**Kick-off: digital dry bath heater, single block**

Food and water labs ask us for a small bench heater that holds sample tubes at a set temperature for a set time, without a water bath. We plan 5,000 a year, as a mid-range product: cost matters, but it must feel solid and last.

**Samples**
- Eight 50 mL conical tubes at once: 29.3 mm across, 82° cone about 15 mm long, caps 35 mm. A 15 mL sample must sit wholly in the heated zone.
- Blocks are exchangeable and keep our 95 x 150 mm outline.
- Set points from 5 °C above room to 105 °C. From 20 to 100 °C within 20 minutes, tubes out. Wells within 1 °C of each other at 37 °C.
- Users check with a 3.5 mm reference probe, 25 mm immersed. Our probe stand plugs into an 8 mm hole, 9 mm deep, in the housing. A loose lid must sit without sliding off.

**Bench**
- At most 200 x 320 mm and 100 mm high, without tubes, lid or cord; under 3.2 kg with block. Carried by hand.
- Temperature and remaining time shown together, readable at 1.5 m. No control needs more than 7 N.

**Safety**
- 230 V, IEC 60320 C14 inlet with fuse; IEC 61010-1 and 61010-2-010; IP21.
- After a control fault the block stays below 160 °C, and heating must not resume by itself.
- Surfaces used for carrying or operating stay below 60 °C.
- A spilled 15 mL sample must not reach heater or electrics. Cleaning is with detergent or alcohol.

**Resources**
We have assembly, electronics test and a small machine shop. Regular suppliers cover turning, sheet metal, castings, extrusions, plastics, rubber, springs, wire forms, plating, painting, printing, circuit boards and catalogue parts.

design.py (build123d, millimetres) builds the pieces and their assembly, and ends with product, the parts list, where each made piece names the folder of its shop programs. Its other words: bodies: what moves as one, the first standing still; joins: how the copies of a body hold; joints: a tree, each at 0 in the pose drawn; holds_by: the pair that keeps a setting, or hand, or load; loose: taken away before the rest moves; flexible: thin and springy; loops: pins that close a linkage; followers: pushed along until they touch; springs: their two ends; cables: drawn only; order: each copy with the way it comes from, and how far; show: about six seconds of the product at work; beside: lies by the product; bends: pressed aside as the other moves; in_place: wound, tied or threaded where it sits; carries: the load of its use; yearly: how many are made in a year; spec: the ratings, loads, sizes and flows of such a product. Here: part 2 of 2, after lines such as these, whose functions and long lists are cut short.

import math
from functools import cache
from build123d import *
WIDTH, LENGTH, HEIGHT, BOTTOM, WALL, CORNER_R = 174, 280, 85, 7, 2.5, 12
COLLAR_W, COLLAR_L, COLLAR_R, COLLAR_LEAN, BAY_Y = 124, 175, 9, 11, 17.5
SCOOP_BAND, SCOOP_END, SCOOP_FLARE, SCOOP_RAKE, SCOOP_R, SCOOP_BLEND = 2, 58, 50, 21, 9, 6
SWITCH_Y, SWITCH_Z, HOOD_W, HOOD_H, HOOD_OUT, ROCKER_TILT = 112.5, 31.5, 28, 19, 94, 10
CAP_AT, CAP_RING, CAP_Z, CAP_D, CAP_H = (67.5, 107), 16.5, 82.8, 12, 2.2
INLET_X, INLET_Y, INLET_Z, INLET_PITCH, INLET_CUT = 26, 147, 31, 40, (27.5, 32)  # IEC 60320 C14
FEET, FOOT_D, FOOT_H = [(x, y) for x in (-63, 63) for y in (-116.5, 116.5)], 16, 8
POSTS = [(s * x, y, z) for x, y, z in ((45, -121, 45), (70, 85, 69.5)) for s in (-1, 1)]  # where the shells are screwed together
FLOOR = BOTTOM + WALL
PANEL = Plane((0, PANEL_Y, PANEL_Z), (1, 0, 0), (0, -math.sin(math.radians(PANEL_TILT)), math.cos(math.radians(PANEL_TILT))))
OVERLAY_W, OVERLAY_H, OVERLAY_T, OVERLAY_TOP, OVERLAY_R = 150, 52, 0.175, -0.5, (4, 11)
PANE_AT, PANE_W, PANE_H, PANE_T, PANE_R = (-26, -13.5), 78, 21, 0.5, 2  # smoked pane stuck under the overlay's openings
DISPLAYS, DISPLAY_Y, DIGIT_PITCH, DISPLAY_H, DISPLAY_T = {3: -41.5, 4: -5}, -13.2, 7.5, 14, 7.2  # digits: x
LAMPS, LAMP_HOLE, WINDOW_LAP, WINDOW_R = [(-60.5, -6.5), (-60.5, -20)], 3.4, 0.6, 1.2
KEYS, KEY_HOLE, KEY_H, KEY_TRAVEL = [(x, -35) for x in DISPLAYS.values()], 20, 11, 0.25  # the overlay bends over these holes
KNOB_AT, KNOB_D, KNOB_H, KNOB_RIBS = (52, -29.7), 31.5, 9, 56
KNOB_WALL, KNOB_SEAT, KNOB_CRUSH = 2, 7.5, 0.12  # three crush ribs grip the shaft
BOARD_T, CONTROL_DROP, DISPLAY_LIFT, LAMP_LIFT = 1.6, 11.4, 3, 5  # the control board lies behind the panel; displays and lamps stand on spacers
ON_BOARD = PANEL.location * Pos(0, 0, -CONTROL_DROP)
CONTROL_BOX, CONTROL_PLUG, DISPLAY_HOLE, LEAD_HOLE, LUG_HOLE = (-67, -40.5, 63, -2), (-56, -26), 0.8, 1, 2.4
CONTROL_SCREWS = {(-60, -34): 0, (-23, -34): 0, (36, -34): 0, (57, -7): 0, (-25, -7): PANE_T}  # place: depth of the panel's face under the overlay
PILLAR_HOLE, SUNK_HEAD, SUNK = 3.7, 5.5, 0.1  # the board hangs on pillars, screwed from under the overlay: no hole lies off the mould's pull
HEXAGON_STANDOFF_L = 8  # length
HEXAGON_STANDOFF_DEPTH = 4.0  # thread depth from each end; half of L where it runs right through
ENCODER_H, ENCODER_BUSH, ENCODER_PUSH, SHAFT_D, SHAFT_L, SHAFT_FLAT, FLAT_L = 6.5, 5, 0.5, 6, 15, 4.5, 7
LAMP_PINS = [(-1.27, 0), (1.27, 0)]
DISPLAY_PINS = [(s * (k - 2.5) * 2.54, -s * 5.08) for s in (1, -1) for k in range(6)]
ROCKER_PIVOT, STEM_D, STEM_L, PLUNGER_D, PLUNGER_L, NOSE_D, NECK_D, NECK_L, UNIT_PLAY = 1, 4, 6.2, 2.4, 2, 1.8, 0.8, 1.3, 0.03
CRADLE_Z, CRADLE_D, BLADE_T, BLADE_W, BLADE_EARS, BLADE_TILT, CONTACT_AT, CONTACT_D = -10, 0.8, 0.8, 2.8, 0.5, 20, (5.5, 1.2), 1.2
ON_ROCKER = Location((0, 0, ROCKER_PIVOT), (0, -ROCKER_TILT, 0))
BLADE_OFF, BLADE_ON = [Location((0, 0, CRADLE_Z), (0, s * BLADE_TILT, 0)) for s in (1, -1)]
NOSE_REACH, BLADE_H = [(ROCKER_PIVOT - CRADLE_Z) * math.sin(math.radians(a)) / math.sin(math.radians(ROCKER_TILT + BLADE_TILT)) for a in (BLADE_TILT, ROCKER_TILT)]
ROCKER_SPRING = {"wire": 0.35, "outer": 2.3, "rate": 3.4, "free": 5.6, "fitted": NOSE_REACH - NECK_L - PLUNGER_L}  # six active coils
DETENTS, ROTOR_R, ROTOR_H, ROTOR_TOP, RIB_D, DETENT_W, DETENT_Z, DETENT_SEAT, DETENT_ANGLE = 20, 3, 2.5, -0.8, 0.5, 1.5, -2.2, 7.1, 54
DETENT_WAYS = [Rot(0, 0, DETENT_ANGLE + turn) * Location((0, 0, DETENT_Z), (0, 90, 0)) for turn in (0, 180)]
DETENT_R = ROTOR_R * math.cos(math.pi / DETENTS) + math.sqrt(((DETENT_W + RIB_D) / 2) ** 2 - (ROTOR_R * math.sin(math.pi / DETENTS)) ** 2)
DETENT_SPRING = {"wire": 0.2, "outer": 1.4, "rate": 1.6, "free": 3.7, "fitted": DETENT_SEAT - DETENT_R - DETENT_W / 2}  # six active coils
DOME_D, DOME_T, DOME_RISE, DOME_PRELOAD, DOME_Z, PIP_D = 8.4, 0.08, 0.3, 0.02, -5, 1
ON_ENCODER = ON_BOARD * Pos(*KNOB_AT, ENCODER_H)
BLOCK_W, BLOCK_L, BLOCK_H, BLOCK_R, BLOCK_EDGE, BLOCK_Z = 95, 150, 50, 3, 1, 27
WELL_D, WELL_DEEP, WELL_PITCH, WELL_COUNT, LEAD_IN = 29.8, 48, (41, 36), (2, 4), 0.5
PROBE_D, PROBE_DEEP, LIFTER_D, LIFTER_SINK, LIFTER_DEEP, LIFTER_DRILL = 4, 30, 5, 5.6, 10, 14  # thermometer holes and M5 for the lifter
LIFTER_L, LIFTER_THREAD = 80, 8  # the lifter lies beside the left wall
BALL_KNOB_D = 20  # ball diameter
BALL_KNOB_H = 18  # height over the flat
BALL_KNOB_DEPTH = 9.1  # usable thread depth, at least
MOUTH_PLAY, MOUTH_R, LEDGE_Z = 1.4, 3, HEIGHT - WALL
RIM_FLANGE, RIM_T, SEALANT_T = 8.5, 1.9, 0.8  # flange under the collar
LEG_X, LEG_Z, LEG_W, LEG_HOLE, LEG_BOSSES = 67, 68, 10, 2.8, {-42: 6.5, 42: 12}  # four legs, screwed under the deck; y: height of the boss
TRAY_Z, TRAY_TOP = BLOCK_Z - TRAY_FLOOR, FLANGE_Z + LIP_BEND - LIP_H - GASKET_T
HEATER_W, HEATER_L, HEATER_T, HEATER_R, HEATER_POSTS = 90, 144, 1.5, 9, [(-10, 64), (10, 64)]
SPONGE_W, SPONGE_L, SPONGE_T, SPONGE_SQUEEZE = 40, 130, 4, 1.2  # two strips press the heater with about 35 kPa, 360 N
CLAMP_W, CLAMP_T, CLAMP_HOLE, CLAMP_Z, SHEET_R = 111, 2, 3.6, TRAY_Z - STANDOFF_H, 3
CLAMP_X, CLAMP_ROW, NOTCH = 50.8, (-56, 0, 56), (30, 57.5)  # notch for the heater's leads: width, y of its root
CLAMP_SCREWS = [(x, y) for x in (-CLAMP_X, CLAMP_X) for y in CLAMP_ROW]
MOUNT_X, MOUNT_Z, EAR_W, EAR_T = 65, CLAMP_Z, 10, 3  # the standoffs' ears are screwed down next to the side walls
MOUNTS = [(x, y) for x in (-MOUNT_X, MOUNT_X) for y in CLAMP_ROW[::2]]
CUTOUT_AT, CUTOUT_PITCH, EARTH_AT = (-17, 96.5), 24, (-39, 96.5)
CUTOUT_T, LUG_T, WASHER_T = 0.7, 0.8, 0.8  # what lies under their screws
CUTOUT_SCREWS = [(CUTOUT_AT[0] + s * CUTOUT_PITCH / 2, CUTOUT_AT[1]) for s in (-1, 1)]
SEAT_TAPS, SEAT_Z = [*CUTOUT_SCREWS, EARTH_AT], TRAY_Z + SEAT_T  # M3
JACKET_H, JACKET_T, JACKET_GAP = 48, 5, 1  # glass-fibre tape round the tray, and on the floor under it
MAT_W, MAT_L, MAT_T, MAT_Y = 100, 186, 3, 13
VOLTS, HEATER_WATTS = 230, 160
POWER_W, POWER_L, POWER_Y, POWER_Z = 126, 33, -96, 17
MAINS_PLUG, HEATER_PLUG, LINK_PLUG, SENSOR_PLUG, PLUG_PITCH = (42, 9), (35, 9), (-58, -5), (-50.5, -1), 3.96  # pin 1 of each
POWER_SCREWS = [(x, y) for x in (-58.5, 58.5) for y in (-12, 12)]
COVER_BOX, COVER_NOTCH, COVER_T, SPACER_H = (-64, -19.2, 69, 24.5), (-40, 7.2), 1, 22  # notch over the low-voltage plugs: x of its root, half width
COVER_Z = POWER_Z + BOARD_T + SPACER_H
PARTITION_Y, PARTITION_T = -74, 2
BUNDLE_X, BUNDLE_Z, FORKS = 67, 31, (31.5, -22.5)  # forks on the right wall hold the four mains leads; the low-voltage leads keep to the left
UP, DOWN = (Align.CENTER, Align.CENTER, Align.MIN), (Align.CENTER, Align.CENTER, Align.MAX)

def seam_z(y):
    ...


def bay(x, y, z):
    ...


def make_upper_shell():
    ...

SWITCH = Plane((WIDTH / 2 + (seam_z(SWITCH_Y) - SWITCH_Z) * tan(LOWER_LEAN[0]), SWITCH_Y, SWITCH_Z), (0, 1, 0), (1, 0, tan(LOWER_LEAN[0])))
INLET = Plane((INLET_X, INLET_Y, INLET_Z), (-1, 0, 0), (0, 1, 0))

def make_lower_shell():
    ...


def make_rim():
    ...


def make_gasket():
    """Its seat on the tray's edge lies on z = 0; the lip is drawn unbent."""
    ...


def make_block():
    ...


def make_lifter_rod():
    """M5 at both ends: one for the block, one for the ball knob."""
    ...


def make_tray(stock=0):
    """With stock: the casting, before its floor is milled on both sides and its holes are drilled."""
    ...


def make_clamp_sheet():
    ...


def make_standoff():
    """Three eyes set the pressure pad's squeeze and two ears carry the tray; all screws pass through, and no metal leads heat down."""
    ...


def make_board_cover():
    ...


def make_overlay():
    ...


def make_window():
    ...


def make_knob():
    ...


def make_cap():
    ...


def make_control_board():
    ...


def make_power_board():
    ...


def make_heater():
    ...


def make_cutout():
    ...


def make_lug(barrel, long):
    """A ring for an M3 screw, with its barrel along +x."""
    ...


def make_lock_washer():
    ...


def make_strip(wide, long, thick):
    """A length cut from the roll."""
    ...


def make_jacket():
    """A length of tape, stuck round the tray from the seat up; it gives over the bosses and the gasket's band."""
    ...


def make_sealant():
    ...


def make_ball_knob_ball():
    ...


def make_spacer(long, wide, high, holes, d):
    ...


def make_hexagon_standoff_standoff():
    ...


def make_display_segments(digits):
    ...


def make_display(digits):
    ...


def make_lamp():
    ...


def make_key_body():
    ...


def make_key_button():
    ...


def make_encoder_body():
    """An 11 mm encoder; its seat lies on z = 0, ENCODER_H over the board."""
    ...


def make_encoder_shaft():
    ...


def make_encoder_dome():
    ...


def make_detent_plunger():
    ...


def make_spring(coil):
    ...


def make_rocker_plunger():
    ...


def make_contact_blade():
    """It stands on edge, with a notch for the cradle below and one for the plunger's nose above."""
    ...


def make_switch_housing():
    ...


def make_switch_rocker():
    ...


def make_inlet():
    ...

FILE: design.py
def make_foot():
    with BuildPart() as foot:
        Cone(FOOT_D / 2 - 1.3, FOOT_D / 2, FOOT_H, align=DOWN)
        fillet(foot.edges().sort_by(Axis.Z)[0], 1)
    return foot.part


def make_screw(d, long, head, high, countersunk=False):
    with BuildPart() as screw:
        Cylinder(d / 2, long, align=DOWN)
        chamfer(screw.edges().sort_by(Axis.Z)[0], d / 8)
        if countersunk:
            Cone(d / 2, head / 2, (head - d) / 2, align=DOWN)
        else:
            Cylinder(head / 2, high, align=UP)
            fillet(screw.edges().sort_by(Axis.Z)[-1], high / 2)
        with Locations((0, 0, high)):
            for turn in (0, 90):
                Box(d, d / 5, d / 2.5, rotation=(0, 0, turn), align=DOWN, mode=Mode.SUBTRACT)
    return screw.part


FLIP = Rot(180, 0, 0)
KNOB_Z = ENCODER_H + SHAFT_L - KNOB_SEAT
BALL_FLAT = BALL_KNOB_H - BALL_KNOB_D / 2
LIFTER_REACH = LIFTER_L - LIFTER_THREAD + BALL_FLAT  # from its tip to the ball's centre
LIFTER = Location((-WIDTH / 2, BAY_Y, BALL_KNOB_D / 2), (math.degrees(math.asin((BALL_KNOB_D - LIFTER_D) / 2 / LIFTER_REACH)) - 90, 0, 0))


if __name__ == "__main__":
    standoff, lamp, key_body, key_button, foot = make_standoff(), make_lamp(), make_key_body(), make_key_button(), make_foot()
    machine_screw, clamp_screw, small_screw = make_screw(3, 6, 5.6, 2.4), make_screw(3, 12, 5.6, 2.4), make_screw(2.2, 6.5, 4.2, 1.8)
    screw, long_screw = make_screw(2.9, 9.5, 5.5, 2.4), make_screw(2.9, 32, 5.5, 2.4)
    pillar, board_screw, panel_screw = make_hexagon_standoff_standoff(), make_screw(3, 5, 5.6, 2.4), make_screw(3, 6, SUNK_HEAD, 0, countersunk=True)
    sponge, inlet_screw, washer = make_strip(SPONGE_W, SPONGE_L, SPONGE_T), make_screw(2.9, 9.5, 5.7, 0, countersunk=True), make_lock_washer()
    cover_spacer, lamp_spacer = make_spacer(6, 6, SPACER_H, [(0, 0)], 3.2), make_spacer(4.5, 4.5, LAMP_LIFT, LAMP_PINS, 0.8)
    display_spacer = make_spacer(15.2, 2.5, DISPLAY_LIFT, [(x, 0) for x, y in DISPLAY_PINS if y > 0], 0.6)
    detent_plunger, detent_spring = make_detent_plunger(), make_spring(DETENT_SPRING)
    clamp_seats = [bay(x, y, CLAMP_Z - CLAMP_T) * FLIP for x, y in CLAMP_SCREWS]
    cutout_seats = [bay(x, y, SEAT_Z + CUTOUT_T) for x, y in CUTOUT_SCREWS]
    sensor_seat, earth_seat = bay(0, 0, CLAMP_Z - LUG_T) * FLIP, bay(*EARTH_AT, SEAT_Z + LUG_T)
    on_washer = Pos(0, 0, WASHER_T)
    assembly = Compound(children=[
        Location() * make_lower_shell(),  # Lower shell-1
        Location() * make_upper_shell(),  # Upper shell-1
        bay(0, 0, 0) * make_rim(),  # Rim-1
        bay(0, 0, LEDGE_Z - SEALANT_T) * make_sealant(),  # Sealant-1
        bay(0, 0, TRAY_TOP) * make_gasket(),  # Gasket-1
        bay(0, 0, BLOCK_Z) * make_block(),  # Block-1
        LIFTER * Pos(0, 0, -LIFTER_REACH) * make_lifter_rod(),  # Lifter rod-1
        LIFTER * Pos(0, 0, -BALL_FLAT) * make_ball_knob_ball(),  # Lifter knob-1
        bay(0, 0, TRAY_Z) * make_tray(),  # Tray-1
        bay(0, 0, TRAY_Z - HEATER_T) * make_heater(),  # Heater-1
        *[bay(s * (HEATER_W - SPONGE_W) / 2, (SPONGE_L - HEATER_L) / 2, TRAY_Z - HEATER_T - SPONGE_T) * sponge for s in (-1, 1)],  # Pressure pad
        bay(0, 0, CLAMP_Z - CLAMP_T) * make_clamp_sheet(),  # Clamp sheet-1
        bay(0, MAT_Y, FLOOR) * make_strip(MAT_W, MAT_L, MAT_T),  # Insulation mat-1
        bay(0, 0, TRAY_Z) * make_jacket(),  # Insulation jacket-1
        *[bay(0, 0, CLAMP_Z) * Rot(0, 0, turn) * Pos(CLAMP_X, 0) * standoff for turn in (180, 0)],  # Standoff
        bay(*CUTOUT_AT, SEAT_Z) * make_cutout(),  # Thermal cut-out-1
        bay(0, 0, CLAMP_Z) * FLIP * Rot(0, 0, 90) * make_lug(3.6, 10),  # Temperature sensor-1
        bay(*EARTH_AT, SEAT_Z) * Rot(0, 0, 180) * make_lug(3.3, 5),  # Earth lug-1
        Pos(0, POWER_Y, POWER_Z) * make_power_board(),  # Power board-1
        *[Pos(x, POWER_Y + y, POWER_Z + BOARD_T) * cover_spacer for x, y in POWER_SCREWS],  # Cover spacer
        Pos(0, POWER_Y, COVER_Z) * make_board_cover(),  # Board cover-1
        ON_BOARD * Pos(0, 0, -BOARD_T) * make_control_board(),  # Control board-1
        ON_BOARD * Pos(DISPLAYS[3], DISPLAY_Y, DISPLAY_LIFT) * make_display(3),  # Temperature display-1
        ON_BOARD * Pos(DISPLAYS[3], DISPLAY_Y, DISPLAY_LIFT) * make_display_segments(3),  # Temperature LED digits-1
        ON_BOARD * Pos(DISPLAYS[4], DISPLAY_Y, DISPLAY_LIFT) * make_display(4),  # Time display-1
        ON_BOARD * Pos(DISPLAYS[4], DISPLAY_Y, DISPLAY_LIFT) * make_display_segments(4),  # Time LED digits-1
        *[ON_BOARD * Pos(x, DISPLAY_Y + y) * display_spacer for x in DISPLAYS.values() for _, y in DISPLAY_PINS[::6]],  # Display spacer
        *[ON_BOARD * Pos(x, y, LAMP_LIFT) * lamp for x, y in LAMPS],  # Indicator LED
        *[ON_BOARD * Pos(x, y) * lamp_spacer for x, y in LAMPS],  # LED spacer
        *[ON_BOARD * Pos(x, y) * key_body for x, y in KEYS],  # Key switch
        *[ON_BOARD * Pos(x, y) * key_button for x, y in KEYS],  # Key button
        ON_ENCODER * make_encoder_body(),  # Encoder-1
        ON_ENCODER * make_encoder_shaft(),  # Encoder shaft-1
        ON_ENCODER * Pos(0, 0, DOME_Z) * make_encoder_dome(),  # Encoder dome-1
        *[ON_ENCODER * way * Pos(0, 0, DETENT_R) * detent_plunger for way in DETENT_WAYS],  # Detent plunger
        *[ON_ENCODER * way * Pos(0, 0, DETENT_SEAT) * FLIP * detent_spring for way in DETENT_WAYS],  # Detent spring
        ON_BOARD * Pos(*KNOB_AT, KNOB_Z) * make_knob(),  # Knob-1
        PANEL.location * Pos(0, 0, -OVERLAY_T) * make_overlay(),  # Overlay-1
        PANEL.location * Pos(0, 0, -OVERLAY_T - PANE_T) * make_window(),  # Window-1
        Pos(*CAP_AT, CAP_Z) * make_cap(),  # Cap-1
        SWITCH.location * make_switch_housing(),  # Power switch-1
        SWITCH.location * make_switch_rocker(),  # Rocker-1
        SWITCH.location * ON_ROCKER * FLIP * make_spring(ROCKER_SPRING),  # Rocker spring-1
        SWITCH.location * ON_ROCKER * Pos(0, 0, -NOSE_REACH) * make_rocker_plunger(),  # Rocker plunger-1
        SWITCH.location * BLADE_OFF * make_contact_blade(),  # Contact blade-1
        INLET.location * make_inlet(),  # Mains inlet-1
        *[Pos(x, y, FOOT_H) * foot for x, y in FEET],  # Foot
        *[seat * washer for seat in (*clamp_seats, *cutout_seats, sensor_seat, earth_seat)],  # Lock washer
        *[seat * on_washer * clamp_screw for seat in clamp_seats],  # Clamp screw
        *[seat * on_washer * machine_screw for seat in cutout_seats],  # Cut-out screw
        sensor_seat * on_washer * machine_screw,  # Sensor screw-1
        earth_seat * on_washer * machine_screw,  # Earth screw-1
        *[bay(x, y, MOUNT_Z + EAR_T) * screw for x, y in MOUNTS],  # Standoff screw
        *[Pos(x, POWER_Y + y, COVER_Z + COVER_T) * long_screw for x, y in POWER_SCREWS],  # Power board screw
        *[bay(x, y, LEG_Z - RIM_T) * FLIP * small_screw for x in (-LEG_X, LEG_X) for y in LEG_BOSSES],  # Rim screw
        *[Pos(x, y, z - WALL) * FLIP * screw for x, y, z in POSTS],  # Shell screw
        *[ON_BOARD * Pos(x, y) * pillar for x, y in CONTROL_SCREWS],  # Board pillar
        *[PANEL.location * Pos(*at, -OVERLAY_T - deep - SUNK) * panel_screw for at, deep in CONTROL_SCREWS.items()],  # Panel screw
        *[ON_BOARD * Pos(x, y, -BOARD_T) * FLIP * board_screw for x, y in CONTROL_SCREWS],  # Control board screw
        *[INLET.location * Pos(s * INLET_PITCH / 2, 0, 3) * inlet_screw for s in (-1, 1)],  # Inlet screw
    ])


def point(place, x, y, z=0):
    return [round(v, 2) for v in (place * Pos(x, y, z)).position]


def made(folder, material, finish, **more):
    return {"folder": folder, "material": material, "finish": finish, **more}


def bought(name, material, finish, grams):
    return {"bought": name, "material": material, "finish": finish, "grams": grams}


def copies(name, count):
    return [f"{name}-{k + 1}" for k in range(count)]


def put(names, way, travel):
    return {"put": names, "from": list(way), "travel": travel}


def lead(colour, d, *stops):
    return {"d": d, "finish": f"{colour} rubber", "through": [["frame", list(at), list(way)] for at, way in stops]}


def bundle(out, up):
    """One lead's way forward in the bundle: past the right post, through the forks and the partition, and under the cover."""
    return [((x + out, y, z + up), FRONT) for x, y, z in ((61.2, 85, BUNDLE_Z + 6), *((BUNDLE_X, y, BUNDLE_Z) for y in (*FORKS, PARTITION_Y, POWER_Y + 10)))]


def plug(at, x=0, y=0):
    return point(ON_POWER, at[0] + x, at[1] + y, 1)


def move(joint, *stops):
    return [{"move": {joint: to}, "seconds": seconds} for to, seconds in stops]


def act(name, joint, grip, at, by, curve, source="usual values of such bought units"):
    return {"act": name, "joint": joint, "from": curve[0][0], "to": curve[-1][0], "grip": grip, "at": at, "hold": "Lower shell-1", "by": by, "curve": curve, "source": source}


ABOVE, BELOW, FRONT, REAR, LEFT, RIGHT = (0, 0, 1), (0, 0, -1), (0, -1, 0), (0, 1, 0), (-1, 0, 0), (1, 0, 0)
GREY, OUT, IN = "#b9bbbf plastic", list(PANEL.z_dir), list(-PANEL.z_dir)
ON_POWER, UNDER_BOARD = Pos(0, POWER_Y, POWER_Z + BOARD_T), ON_BOARD * Pos(0, 0, -BOARD_T - 1)
CUTOUT = bay(*CUTOUT_AT, SEAT_Z)
STEM, POCKETS = SWITCH.location * ON_ROCKER, {k: ON_ENCODER * way for k, way in enumerate(DETENT_WAYS, 1)}
ON_ROTOR = [[plunger, "Encoder shaft-1"] for plunger in copies("Detent plunger", 2)]
ENCODER = "rotary encoder 11 mm, 20 detents, 20 pulses, shaft 15, 10 N mm, push switch 5 N; detent springs {rate} N/mm, free length {free}".format(**DETENT_SPRING)
ROCKER = "rectangular rocker switch 21 x 15, cut-out 19.2 x 13, 1-pole, 6 A, 3 N; plunger spring {rate} N/mm, free length {free}".format(**ROCKER_SPRING)
TACTILE = "tactile switch 6 x 6 x 11, through-hole, 1.6 N"
SEVEN = "LED display, seven segments, 0.36 inch, red, common cathode, {} digits"

product = {
    "name": "Digital dry bath heater, single block",
    "yearly": 5000,
    "pieces": {
        "Lower shell": made("lower_shell", "PC-ABS V0", GREY),
        "Upper shell": made("upper_shell", "PC-ABS V0", GREY),
        "Rim": made("rim", "PPS-GF40", "#a9aeb5 plastic"),
        "Gasket": made("gasket", "silicone", "black rubber"),
        "Block": made("block", "aluminium 6061-T6", "aluminium"),  # clear anodised
        "Tray": made("tray", "aluminium A380", "aluminium"),
        "Lifter rod": made("lifter_rod", "stainless steel 304", "stainless steel"),
        "Clamp sheet": made("clamp_sheet", "galvanised steel DX51D", "zinc steel"),
        "Board cover": made("board_cover", "PC V0", "black plastic"),
        "Standoff": made("standoff", "PPS-GF40", "#5a4a3a plastic"),
        "Power board": made("power_board", "FR4", "green"),
        "Control board": made("control_board", "FR4", "green"),
        "Knob": made("knob", "ABS", "#9aa0a8 plastic"),
        "Overlay": made("overlay", "PET", "white plastic", flexible=True),
        "Window": made("window", "PC", "#1c1c1e clear"),
        "Cap": made("cap", "rubber EPDM", "black rubber"),
        "Heater": bought("mica heating plate 90 x 144 x 1.5 with a 9 mm centre hole, 230 V 160 W", "mica", "#b8a98c plastic", 55),
        "Thermal cut-out": bought("bimetal disc thermostat with manual reset, 140 C, opens when hot and stays open, 10 A", "phenolic", "black plastic", 6),
        "Temperature sensor": bought("NTC thermistor 100k 1% in an M3 ring lug, to 200 C", "copper, tinned", "tin", 1),
        "Earth lug": bought("crimp ring terminal M3, bare, 0.5-1.5 mm2", "copper, tinned", "tin", 0.5),
        "Lock washer": bought("spring lock washer M3, DIN 127 B, 3.1 x 6.2 x 0.8", "zinc steel", "zinc steel", 0.11),  # spring steel, drawn pressed flat
        "Temperature display": bought(SEVEN.format(3), "epoxy", "#2a0608 plastic", 2),
        "Temperature LED digits": bought(SEVEN.format(3), "epoxy", "#ff2a1e plastic", 0.2),
        "Time display": bought(SEVEN.format(4), "epoxy", "#2a0608 plastic", 2.7),
        "Time LED digits": bought(SEVEN.format(4), "epoxy", "#ff2a1e plastic", 0.3),
        "Indicator LED": bought("LED 3 mm, green, 2 V 10 mA", "epoxy", "#2f5a40 plastic", 0.15),
        "Key switch": bought(TACTILE, "pa6", "black plastic", 0.25),
        "Key button": bought(TACTILE, "pom", "grey plastic", 0.06),
        "Encoder": bought(ENCODER, "zinc steel", "zinc steel", 3.5),
        "Encoder shaft": bought(ENCODER, "aluminium", "aluminium", 1),
        "Encoder dome": {**bought(ENCODER, "stainless spring steel 301", "stainless steel", 0.035), "flexible": True},
        "Detent plunger": bought(ENCODER, "pom", "white plastic", 0.004),
        "Detent spring": bought(ENCODER, "spring steel", "zinc steel", 0.008),
        "Power switch": bought(ROCKER, "pa66", "black plastic", 2.8),
        "Rocker": bought(ROCKER, "pa66", "black plastic", 0.9),
        "Rocker spring": bought(ROCKER, "spring steel", "zinc steel", 0.04),
        "Rocker plunger": bought(ROCKER, "brass", "brass", 0.1),
        "Contact blade": bought(ROCKER, "brass, silver plated", "silver", 0.1),
        "Mains inlet": bought("IEC appliance inlet C14, 10 A, with fuse, screwed, 4.8 mm tabs; fitted with a 5 x 20 fuse, T 2 A 250 V", "pa6", "black plastic", 18),
        "Lifter knob": {**bought("ball knob DIN 319 C20, M5, black", "phenolic plastic", "polished black plastic", 5.5),
                        "threads": [{"male": False, "d": LIFTER_D, "pitch": 0.8, "from": [0, 0, 0], "to": [0, 0, BALL_KNOB_DEPTH]}]},
        "Sealant": bought("silicone sealant, neutral cure, to 200 C, on primer", "silicone", "dark grey rubber", 1.7),
        "Cover spacer": bought(f"round spacer M3 x {SPACER_H}, bore 3.2, outside 6, nylon", "pa6", "natural white nylon", 0.5),
        "Display spacer": bought(f"lead spacer strip 1 x 6, pitch 2.54, {DISPLAY_LIFT} high, nylon", "pa66", "black plastic", 0.1),
        "LED spacer": bought(f"spacer for a 3 mm LED, {LAMP_LIFT} high, nylon", "pa66", "black plastic", 0.1),
        "Foot": {"bought": "FOOT 16x8"},
        "Pressure pad": bought(f"silicone sponge strip {SPONGE_W} x {SPONGE_T}, closed cell, soft, self-adhesive, to 230 C, from the roll", "silicone sponge", "#a8442e rubber", 6),  # drawn unsqueezed
        "Insulation mat": bought(f"glass-fibre needle felt tape {MAT_W} x {MAT_T}, foil-faced, silicone adhesive to 200 C, from the roll", "glass-fibre felt", "white felt", 9),
        "Insulation jacket": bought(f"glass-fibre needle felt tape {JACKET_H} x {JACKET_T}, foil-faced, silicone adhesive to 200 C, from the roll", "glass-fibre felt", "white felt", 19),
        "Clamp screw": {"bought": "ISO7045 M3x12"},
        **{f"{name} screw": {"bought": "ISO7045 M3x6"} for name in ("Cut-out", "Sensor", "Earth")},
        **{f"{name} screw": {"bought": "TAPPING 2.9x9.5"} for name in ("Standoff", "Shell")},
        "Power board screw": {"bought": "TAPPING 2.9x32"},
        "Rim screw": {"bought": "TAPPING 2.2x6.5"},
        "Control board screw": {"bought": "ISO7045 M3x5"},
        "Board pillar": {**bought("hexagon standoff M3 x 8, female-female, 5.5 across flats, brass", "brass", "brass", 1.41),
                         "threads": [{"male": False, "d": 3, "pitch": 0.5, "from": [0, 0, z], "to": [0, 0, HEXAGON_STANDOFF_DEPTH]} for z in (0, HEXAGON_STANDOFF_L)]},
        "Panel screw": {**bought("countersunk screw ISO 7046 M3 x 6, with a locking patch", "steel", "zinc steel", 0.4), "threads": [{"male": True, "d": 3, "pitch": 0.5, "from": [0, 0, -1.7], "to": [0, 0, -6]}]},
        "Inlet screw": {**bought("countersunk thread-forming screw 2.9 x 9.5", "steel", "zinc steel", 0.5), "threads": [{"male": True, "d": 2.9, "pitch": -1.3, "from": [0, 0, -1.5], "to": [0, 0, -9.5]}]},
    },
    "bodies": {"frame": ["Lower shell-1"], "block": ["Block-1"], "knob": ["Knob-1", "Encoder shaft-1"], "rocker": ["Rocker-1", "Rocker spring-1"], "heat button": ["Key button-1"], "timer button": ["Key button-2"],
               "plunger": ["Rocker plunger-1"], "blade": ["Contact blade-1"], **{f"detent {k}": [f"Detent plunger-{k}"] for k in POCKETS}},
    "joins": [
        ["Sealant-1", "Upper shell-1", "glue"], ["Rim-1", "Sealant-1", "glue"],  # the screws carry the rim; the bead only keeps drips out
        ["Gasket-1", "Tray-1", "glue"],  # bedded in the same sealant
        ["Lifter knob-1", "Lifter rod-1", "glue"],  # thread lock
        ["Overlay-1", "Upper shell-1", "glue"], ["Window-1", "Overlay-1", "glue"], ["Insulation jacket-1", "Tray-1", "glue"], ["Insulation mat-1", "Lower shell-1", "glue"],  # self-adhesive, like the feet
        *[[pad, "Clamp sheet-1", "glue"] for pad in copies("Pressure pad", 2)],  # self-adhesive too
        ["Cap-1", "Upper shell-1", "press"], ["Knob-1", "Encoder shaft-1", "press"], ["Power switch-1", "Lower shell-1", "snap"],
        *[[foot, "Lower shell-1", "glue"] for foot in copies("Foot", 4)],
        *[[part, "Control board-1", "solder"] for part in ("Temperature display-1", "Time display-1", "Encoder-1", *copies("Indicator LED", 2), *copies("Key switch", 2))],
    ],
    "beside": ["Lifter rod-1", "Lifter knob-1"],

    "joints": [
        {"name": "block", "type": "slide", "on": "frame", "moves": "block", "at": [0, BAY_Y, BLOCK_Z], "axis": ABOVE, "range": [0, 60], "loose": True},
        {"name": "power", "type": "hinge", "on": "frame", "moves": "rocker", "at": point(STEM, 0, 0), "axis": list(SWITCH.y_dir), "range": [0, 2 * ROCKER_TILT], "holds_by": ["Rocker-1", "Power switch-1"]},
        {"name": "plunger", "type": "slide", "on": "rocker", "moves": "plunger", "at": point(STEM, 0, 0, -STEM_L), "axis": list(Plane(STEM).z_dir), "range": [0, 0.4]},
        {"name": "blade", "type": "hinge", "on": "frame", "moves": "blade", "at": point(SWITCH.location, 0, 0, CRADLE_Z), "axis": list(-SWITCH.y_dir), "range": [0, 2 * BLADE_TILT]},
        {"name": "knob", "type": "turn-slide", "on": "frame", "moves": "knob", "at": point(ON_BOARD, *KNOB_AT, ENCODER_H), "axis": IN, "range": [0, ENCODER_PUSH]},
        *[{"name": f"detent {k}", "type": "slide", "on": "frame", "moves": f"detent {k}", "at": point(pocket, 0, 0, DETENT_R), "axis": list(Plane(pocket).z_dir), "range": [0, 0.2]} for k, pocket in POCKETS.items()],
        *[{"name": f"{key} button", "type": "slide", "on": "frame", "moves": f"{key} button", "at": point(ON_BOARD, *at, KEY_H), "axis": IN, "range": [0, KEY_TRAVEL]} for key, at in zip(("heat", "timer"), KEYS)],
    ],
    "loops": [{"between": ["plunger", "blade"], "at": point(STEM, 0, 0, -NOSE_REACH), "axis": list(SWITCH.y_dir)}],
    "followers": [{"joint": f"detent {k}", "between": pair, "toward": -1} for k, pair in zip(POCKETS, ON_ROTOR)],
    "springs": [
        {"copy": "Rocker spring-1", "from": ["rocker", point(STEM, 0, 0)], "to": ["plunger", point(STEM, 0, 0, -ROCKER_SPRING["fitted"])]},
        *[{"copy": f"Detent spring-{k}", "from": ["frame", point(pocket, 0, 0, DETENT_SEAT)], "to": [f"detent {k}", point(pocket, 0, 0, DETENT_R + DETENT_W / 2)]} for k, pocket in POCKETS.items()],
    ],
    "bends": [["Encoder dome-1", "Encoder shaft-1"]],
    "cables": [  # live: inlet, rocker, power board, cut-out, heater, triac; then neutral, earth, sensor and the link between the boards
        # All are insulated with silicone. Their crimped plugs and insulated receptacles (flag type at the inlet) are not drawn
        lead("brown", 2, (point(INLET.location, -7, 3, -31), RIGHT), ((48, 118, 34), RIGHT), (point(SWITCH.location, 7, 0, -19), RIGHT)),
        lead("brown", 2, (point(SWITCH.location, 0, 0, -19), LEFT), ((53, 112, 38), ABOVE), ((61, 102, 42), FRONT), *bundle(0.9, 1), ((60, -94, 37), LEFT), ((47, -90, 38), LEFT), (plug(MAINS_PLUG), BELOW)),
        lead("white", 2, (point(CUTOUT, -6, 0, 19), ABOVE), ((-12, 109, 62), RIGHT), ((48, 107, 50), RIGHT), *bundle(-0.9, 1), ((60, -96, 37), LEFT), ((40, -92, 38), LEFT), (plug(HEATER_PLUG), BELOW)),
        lead("white", 2, (point(CUTOUT, 6, 0, 19), ABOVE), ((-4, 114, 54), RIGHT), ((4, 114, 42), BELOW), ((4, 113, 24), BELOW), ((-2, 101, 17), FRONT), (point(bay(*HEATER_POSTS[0], CLAMP_Z), 0, 4, -1), FRONT)),
        lead("white", 2, (point(bay(*HEATER_POSTS[1], CLAMP_Z), 0, 4, -1), REAR), ((30, 101, 17), RIGHT), ((54, 101, 17), RIGHT), ((63, 98, 27), ABOVE), *bundle(0.9, -1), ((60, -100, 35), LEFT), ((31, -95, 38), LEFT), (plug(HEATER_PLUG, -3 * PLUG_PITCH), BELOW)),
        lead("blue", 2, (point(INLET.location, 7, 3, -31), BELOW), ((28, 109, 30), RIGHT), ((47, 106, 35), RIGHT), *bundle(-0.9, -1), ((60, -91.5, 34), LEFT), ((53, -89, 37), LEFT), (plug(MAINS_PLUG, 2 * PLUG_PITCH), BELOW)),
        lead("#9ac41c", 2, (point(INLET.location, 0, 7, -31), ABOVE), ((12, 107, 46), LEFT), ((-56, 107, 38), LEFT), ((-62, 114, 30), RIGHT), (point(bay(*EARTH_AT, SEAT_Z), -9, 0, 1.65), RIGHT)),
        # The sensor's leads stay in the lower shell, without slack. Only the link, five cores in a sheath, has a loop, left of the cover.
        *[lead("red", 1, (point(bay(0, 0, CLAMP_Z), k - 0.5, -14, -2.6), FRONT), ((k - 4, -6, 14.5), FRONT), ((-45, -60 - k, 14.5), LEFT), ((-BUNDLE_X, PARTITION_Y + 4, BUNDLE_Z - k), FRONT),
               ((-BUNDLE_X, POWER_Y + 10, BUNDLE_Z - k), FRONT), ((-57, POWER_Y + 7.5, 31 - k), RIGHT), (plug(SENSOR_PLUG, 0, 2 * k), BELOW)) for k in range(2)],
        lead("grey", 4, (plug(LINK_PLUG, 0, 5), ABOVE), ((-69, -90, 40), ABOVE), ((-68, -72, 45), REAR), ((-68, -35, 52), ABOVE), ((-72, -70, 54), FRONT), ((-71, -97, 42), BELOW), ((-58, -97, 35), RIGHT),
             (point(UNDER_BOARD, CONTROL_PLUG[0] + 5, CONTROL_PLUG[1]), OUT)),
    ],
    "order": [  # the leads are plugged as each unit goes in
        put(["Lower shell-1"], ABOVE, 0),
        put(["Insulation mat-1"], ABOVE, 60),
        put(["Power switch-1", "Rocker-1", "Rocker spring-1", "Rocker plunger-1", "Contact blade-1"], SWITCH.z_dir, 35),
        put(["Mains inlet-1"], INLET.z_dir, 40),
        put(copies("Inlet screw", 2), INLET.z_dir, 15),
        {"group": "heater", "steps": [
            {"put": ["Tray-1"]},
            put(["Heater-1"], BELOW, 15),
            put(copies("Standoff", 2), BELOW, 15),
            {"group": "clamp", "steps": [{"put": ["Clamp sheet-1"]}, put(copies("Pressure pad", 2), ABOVE, 15)]},
            put(["@clamp"], BELOW, 15),
            put(["Temperature sensor-1"], BELOW, 15),
            put([*copies("Lock washer", 6), "Lock washer-9"], BELOW, 15),
            put([*copies("Clamp screw", 6), "Sensor screw-1"], BELOW, 15),
            put(["Thermal cut-out-1", "Earth lug-1"], ABOVE, 55),
            put(["Lock washer-7", "Lock washer-8", "Lock washer-10"], ABOVE, 55),
            put([*copies("Cut-out screw", 2), "Earth screw-1"], ABOVE, 55),
            put(["Gasket-1"], ABOVE, 15),
            {"put": ["Insulation jacket-1"], "in_place": "wound"}]},
        put(["@heater"], ABOVE, 65),
        put(copies("Standoff screw", 4), ABOVE, 70),
        put(["Power board-1"], ABOVE, 70),
        put(copies("Cover spacer", 4), ABOVE, 70),
        put(["Board cover-1"], ABOVE, 50),
        put(copies("Power board screw", 4), ABOVE, 75),
        {"group": "top", "steps": [
            {"put": ["Upper shell-1"]},
            {"put": ["Sealant-1"], "in_place": "poured"},
            put(["Rim-1"], BELOW, 65),
            put(copies("Rim screw", 4), BELOW, 50),
            put(copies("Board pillar", 5), IN, 20),
            put(copies("Panel screw", 5), OUT, 15),
            {"group": "controls", "steps": [
                {"put": ["Control board-1"]},
                put([*copies("Display spacer", 4), *copies("LED spacer", 2)], OUT, 10),
                put(["Temperature display-1", "Temperature LED digits-1"], OUT, 10),
                put(["Time display-1", "Time LED digits-1"], OUT, 10),
                put(["Key switch-1", "Key button-1"], OUT, 15),
                put(["Key switch-2", "Key button-2"], OUT, 15),
                put(["Encoder-1", "Encoder shaft-1", "Encoder dome-1", *copies("Detent plunger", 2), *copies("Detent spring", 2)], OUT, 15),
                put(copies("Indicator LED", 2), OUT, 20)]},
            put(["@controls"], IN, 50),
            put(copies("Control board screw", 5), IN, 40),
            put(["Window-1"], OUT, 10),
            put(["Overlay-1"], OUT, 30),
            put(["Knob-1"], OUT, 25),
            put(["Cap-1"], ABOVE, 15)]},
        put(["@top"], ABOVE, 65),
        put(copies("Shell screw", 4), BELOW, 75),
        put(copies("Foot", 4), BELOW, 10),
        put(["Block-1"], ABOVE, 65),
        {"group": "lifter", "steps": [{"put": ["Lifter rod-1"]}, put(["Lifter knob-1"], Plane(LIFTER).z_dir, 15)]},
        put(["@lifter"], LEFT, 20),
    ],
    "show": [
        *move("block", (60, 1), (0, 1)), *move("power", (20, 0.5)), {"light": True, "seconds": 0.5},
        *move("heat button", (KEY_TRAVEL, 0.2), (0, 0.2)), *move("knob.turn", (180, 1)),
        *move("timer button", (KEY_TRAVEL, 0.2), (0, 0.2)), *move("knob.turn", (360, 1)),
        *move("knob.slide", (ENCODER_PUSH, 0.3), (0, 0.3)),
    ],
    "carries": [{"on": ["Block-1"], "newtons": 6}],  # eight full tubes
    "spec": {
        "size": [WIDTH / 2 + HOOD_OUT, 290, HEIGHT],
        "grams": 2800,
        "volts": VOLTS, "watts": HEATER_WATTS, "ip": 21, "hot": {"Heater-1": 160, "Tray-1": 130, "Block-1": 120},
        "mates": [["Block-1", "tube 50 hole"]],
        "wetted": ["Block-1", "Tray-1"], "meets": ["water", "ethanol"],  # by spills and cleaning alone: the sample stays in its tube
        "range_c": [5, 120],  # from the coldest room; it can't cool, and controls from 5 C above the room
        "acts": [
            {"act": "screw the lifter into the block", "mate": "M5 lifter", "from": 0, "to": 3000, "hold": "Block-1", "by": ["the thread's friction"], "curve": [[0, 5], [2900, 10], [3000, 200]], "source": "worked"},
            act("lift the block by its lifter", "block", "Block-1", [0, BAY_Y, BLOCK_Z + BLOCK_H], ["its weight", ["Block-1", "Rim-1"]], [[0, 13.1], [60, 13.1]], "worked"),
            {"act": "tube into hole", "mate": "tube 50", "from": WELL_DEEP, "to": 0, "hold": "Block-1", "by": ["the empty tube's weight"], "curve": [[WELL_DEEP, -0.13], [0, -0.13]], "source": "worked"},
            act("switch on", "power", "Rocker-1", point(SWITCH.location, 6, 0, 4.4), ["Rocker spring-1", ["Rocker plunger-1", "Contact blade-1"]], [[0, 3.7], [5, 2], [10, 0.3], [15, -1.1], [20, -2.2]], "worked"),
            # The finger presses the overlay, which bends on to the button
            act("key press", "heat button", "Key button-1", point(ON_BOARD, *KEYS[0], KEY_H), ["dome of the bought switch", "the overlay, bent over the key's hole"], [[0, 1], [0.15, 3.2], [0.22, 2.6], [KEY_TRAVEL, 4]]),
            act("knob detent", "knob.turn", "Knob-1", point(ON_BOARD, KNOB_AT[0] + KNOB_D / 2, KNOB_AT[1], KNOB_Z + KNOB_H / 2), [*copies("Detent spring", 2), *ON_ROTOR], [[0, 10.2], [4.5, 5.7], [9, 1.4], [13.5, -2.6], [18, -6.1]], "worked"),
            act("push the knob to start", "knob.slide", "Knob-1", point(ON_BOARD, *KNOB_AT, KNOB_Z + KNOB_H), ["Encoder dome-1, which snaps through inside the bought encoder"],
                [[0, 1.9], [0.05, 4.3], [0.14, 5.6], [0.3, 3.4], [0.41, 1.8], [ENCODER_PUSH, 3.8]], "worked"),
            {"act": "tube from hole", "mate": "tube 50", "from": 0, "to": WELL_DEEP, "hold": "Block-1", "by": ["the empty tube's weight"], "curve": [[0, 0.13], [WELL_DEEP, 0.13]], "source": "worked"},
            {"act": "lift", "mate": "bench", "from": 0, "to": 100, "grip": "Lower shell-1", "at": [WIDTH / 2 - 2.5, BAY_Y, round(seam_z(BAY_Y) - SCOOP_BAND, 1)], "by": ["its weight"], "curve": [[0, 26], [100, 26]], "source": "worked"},
        ],
    },
}
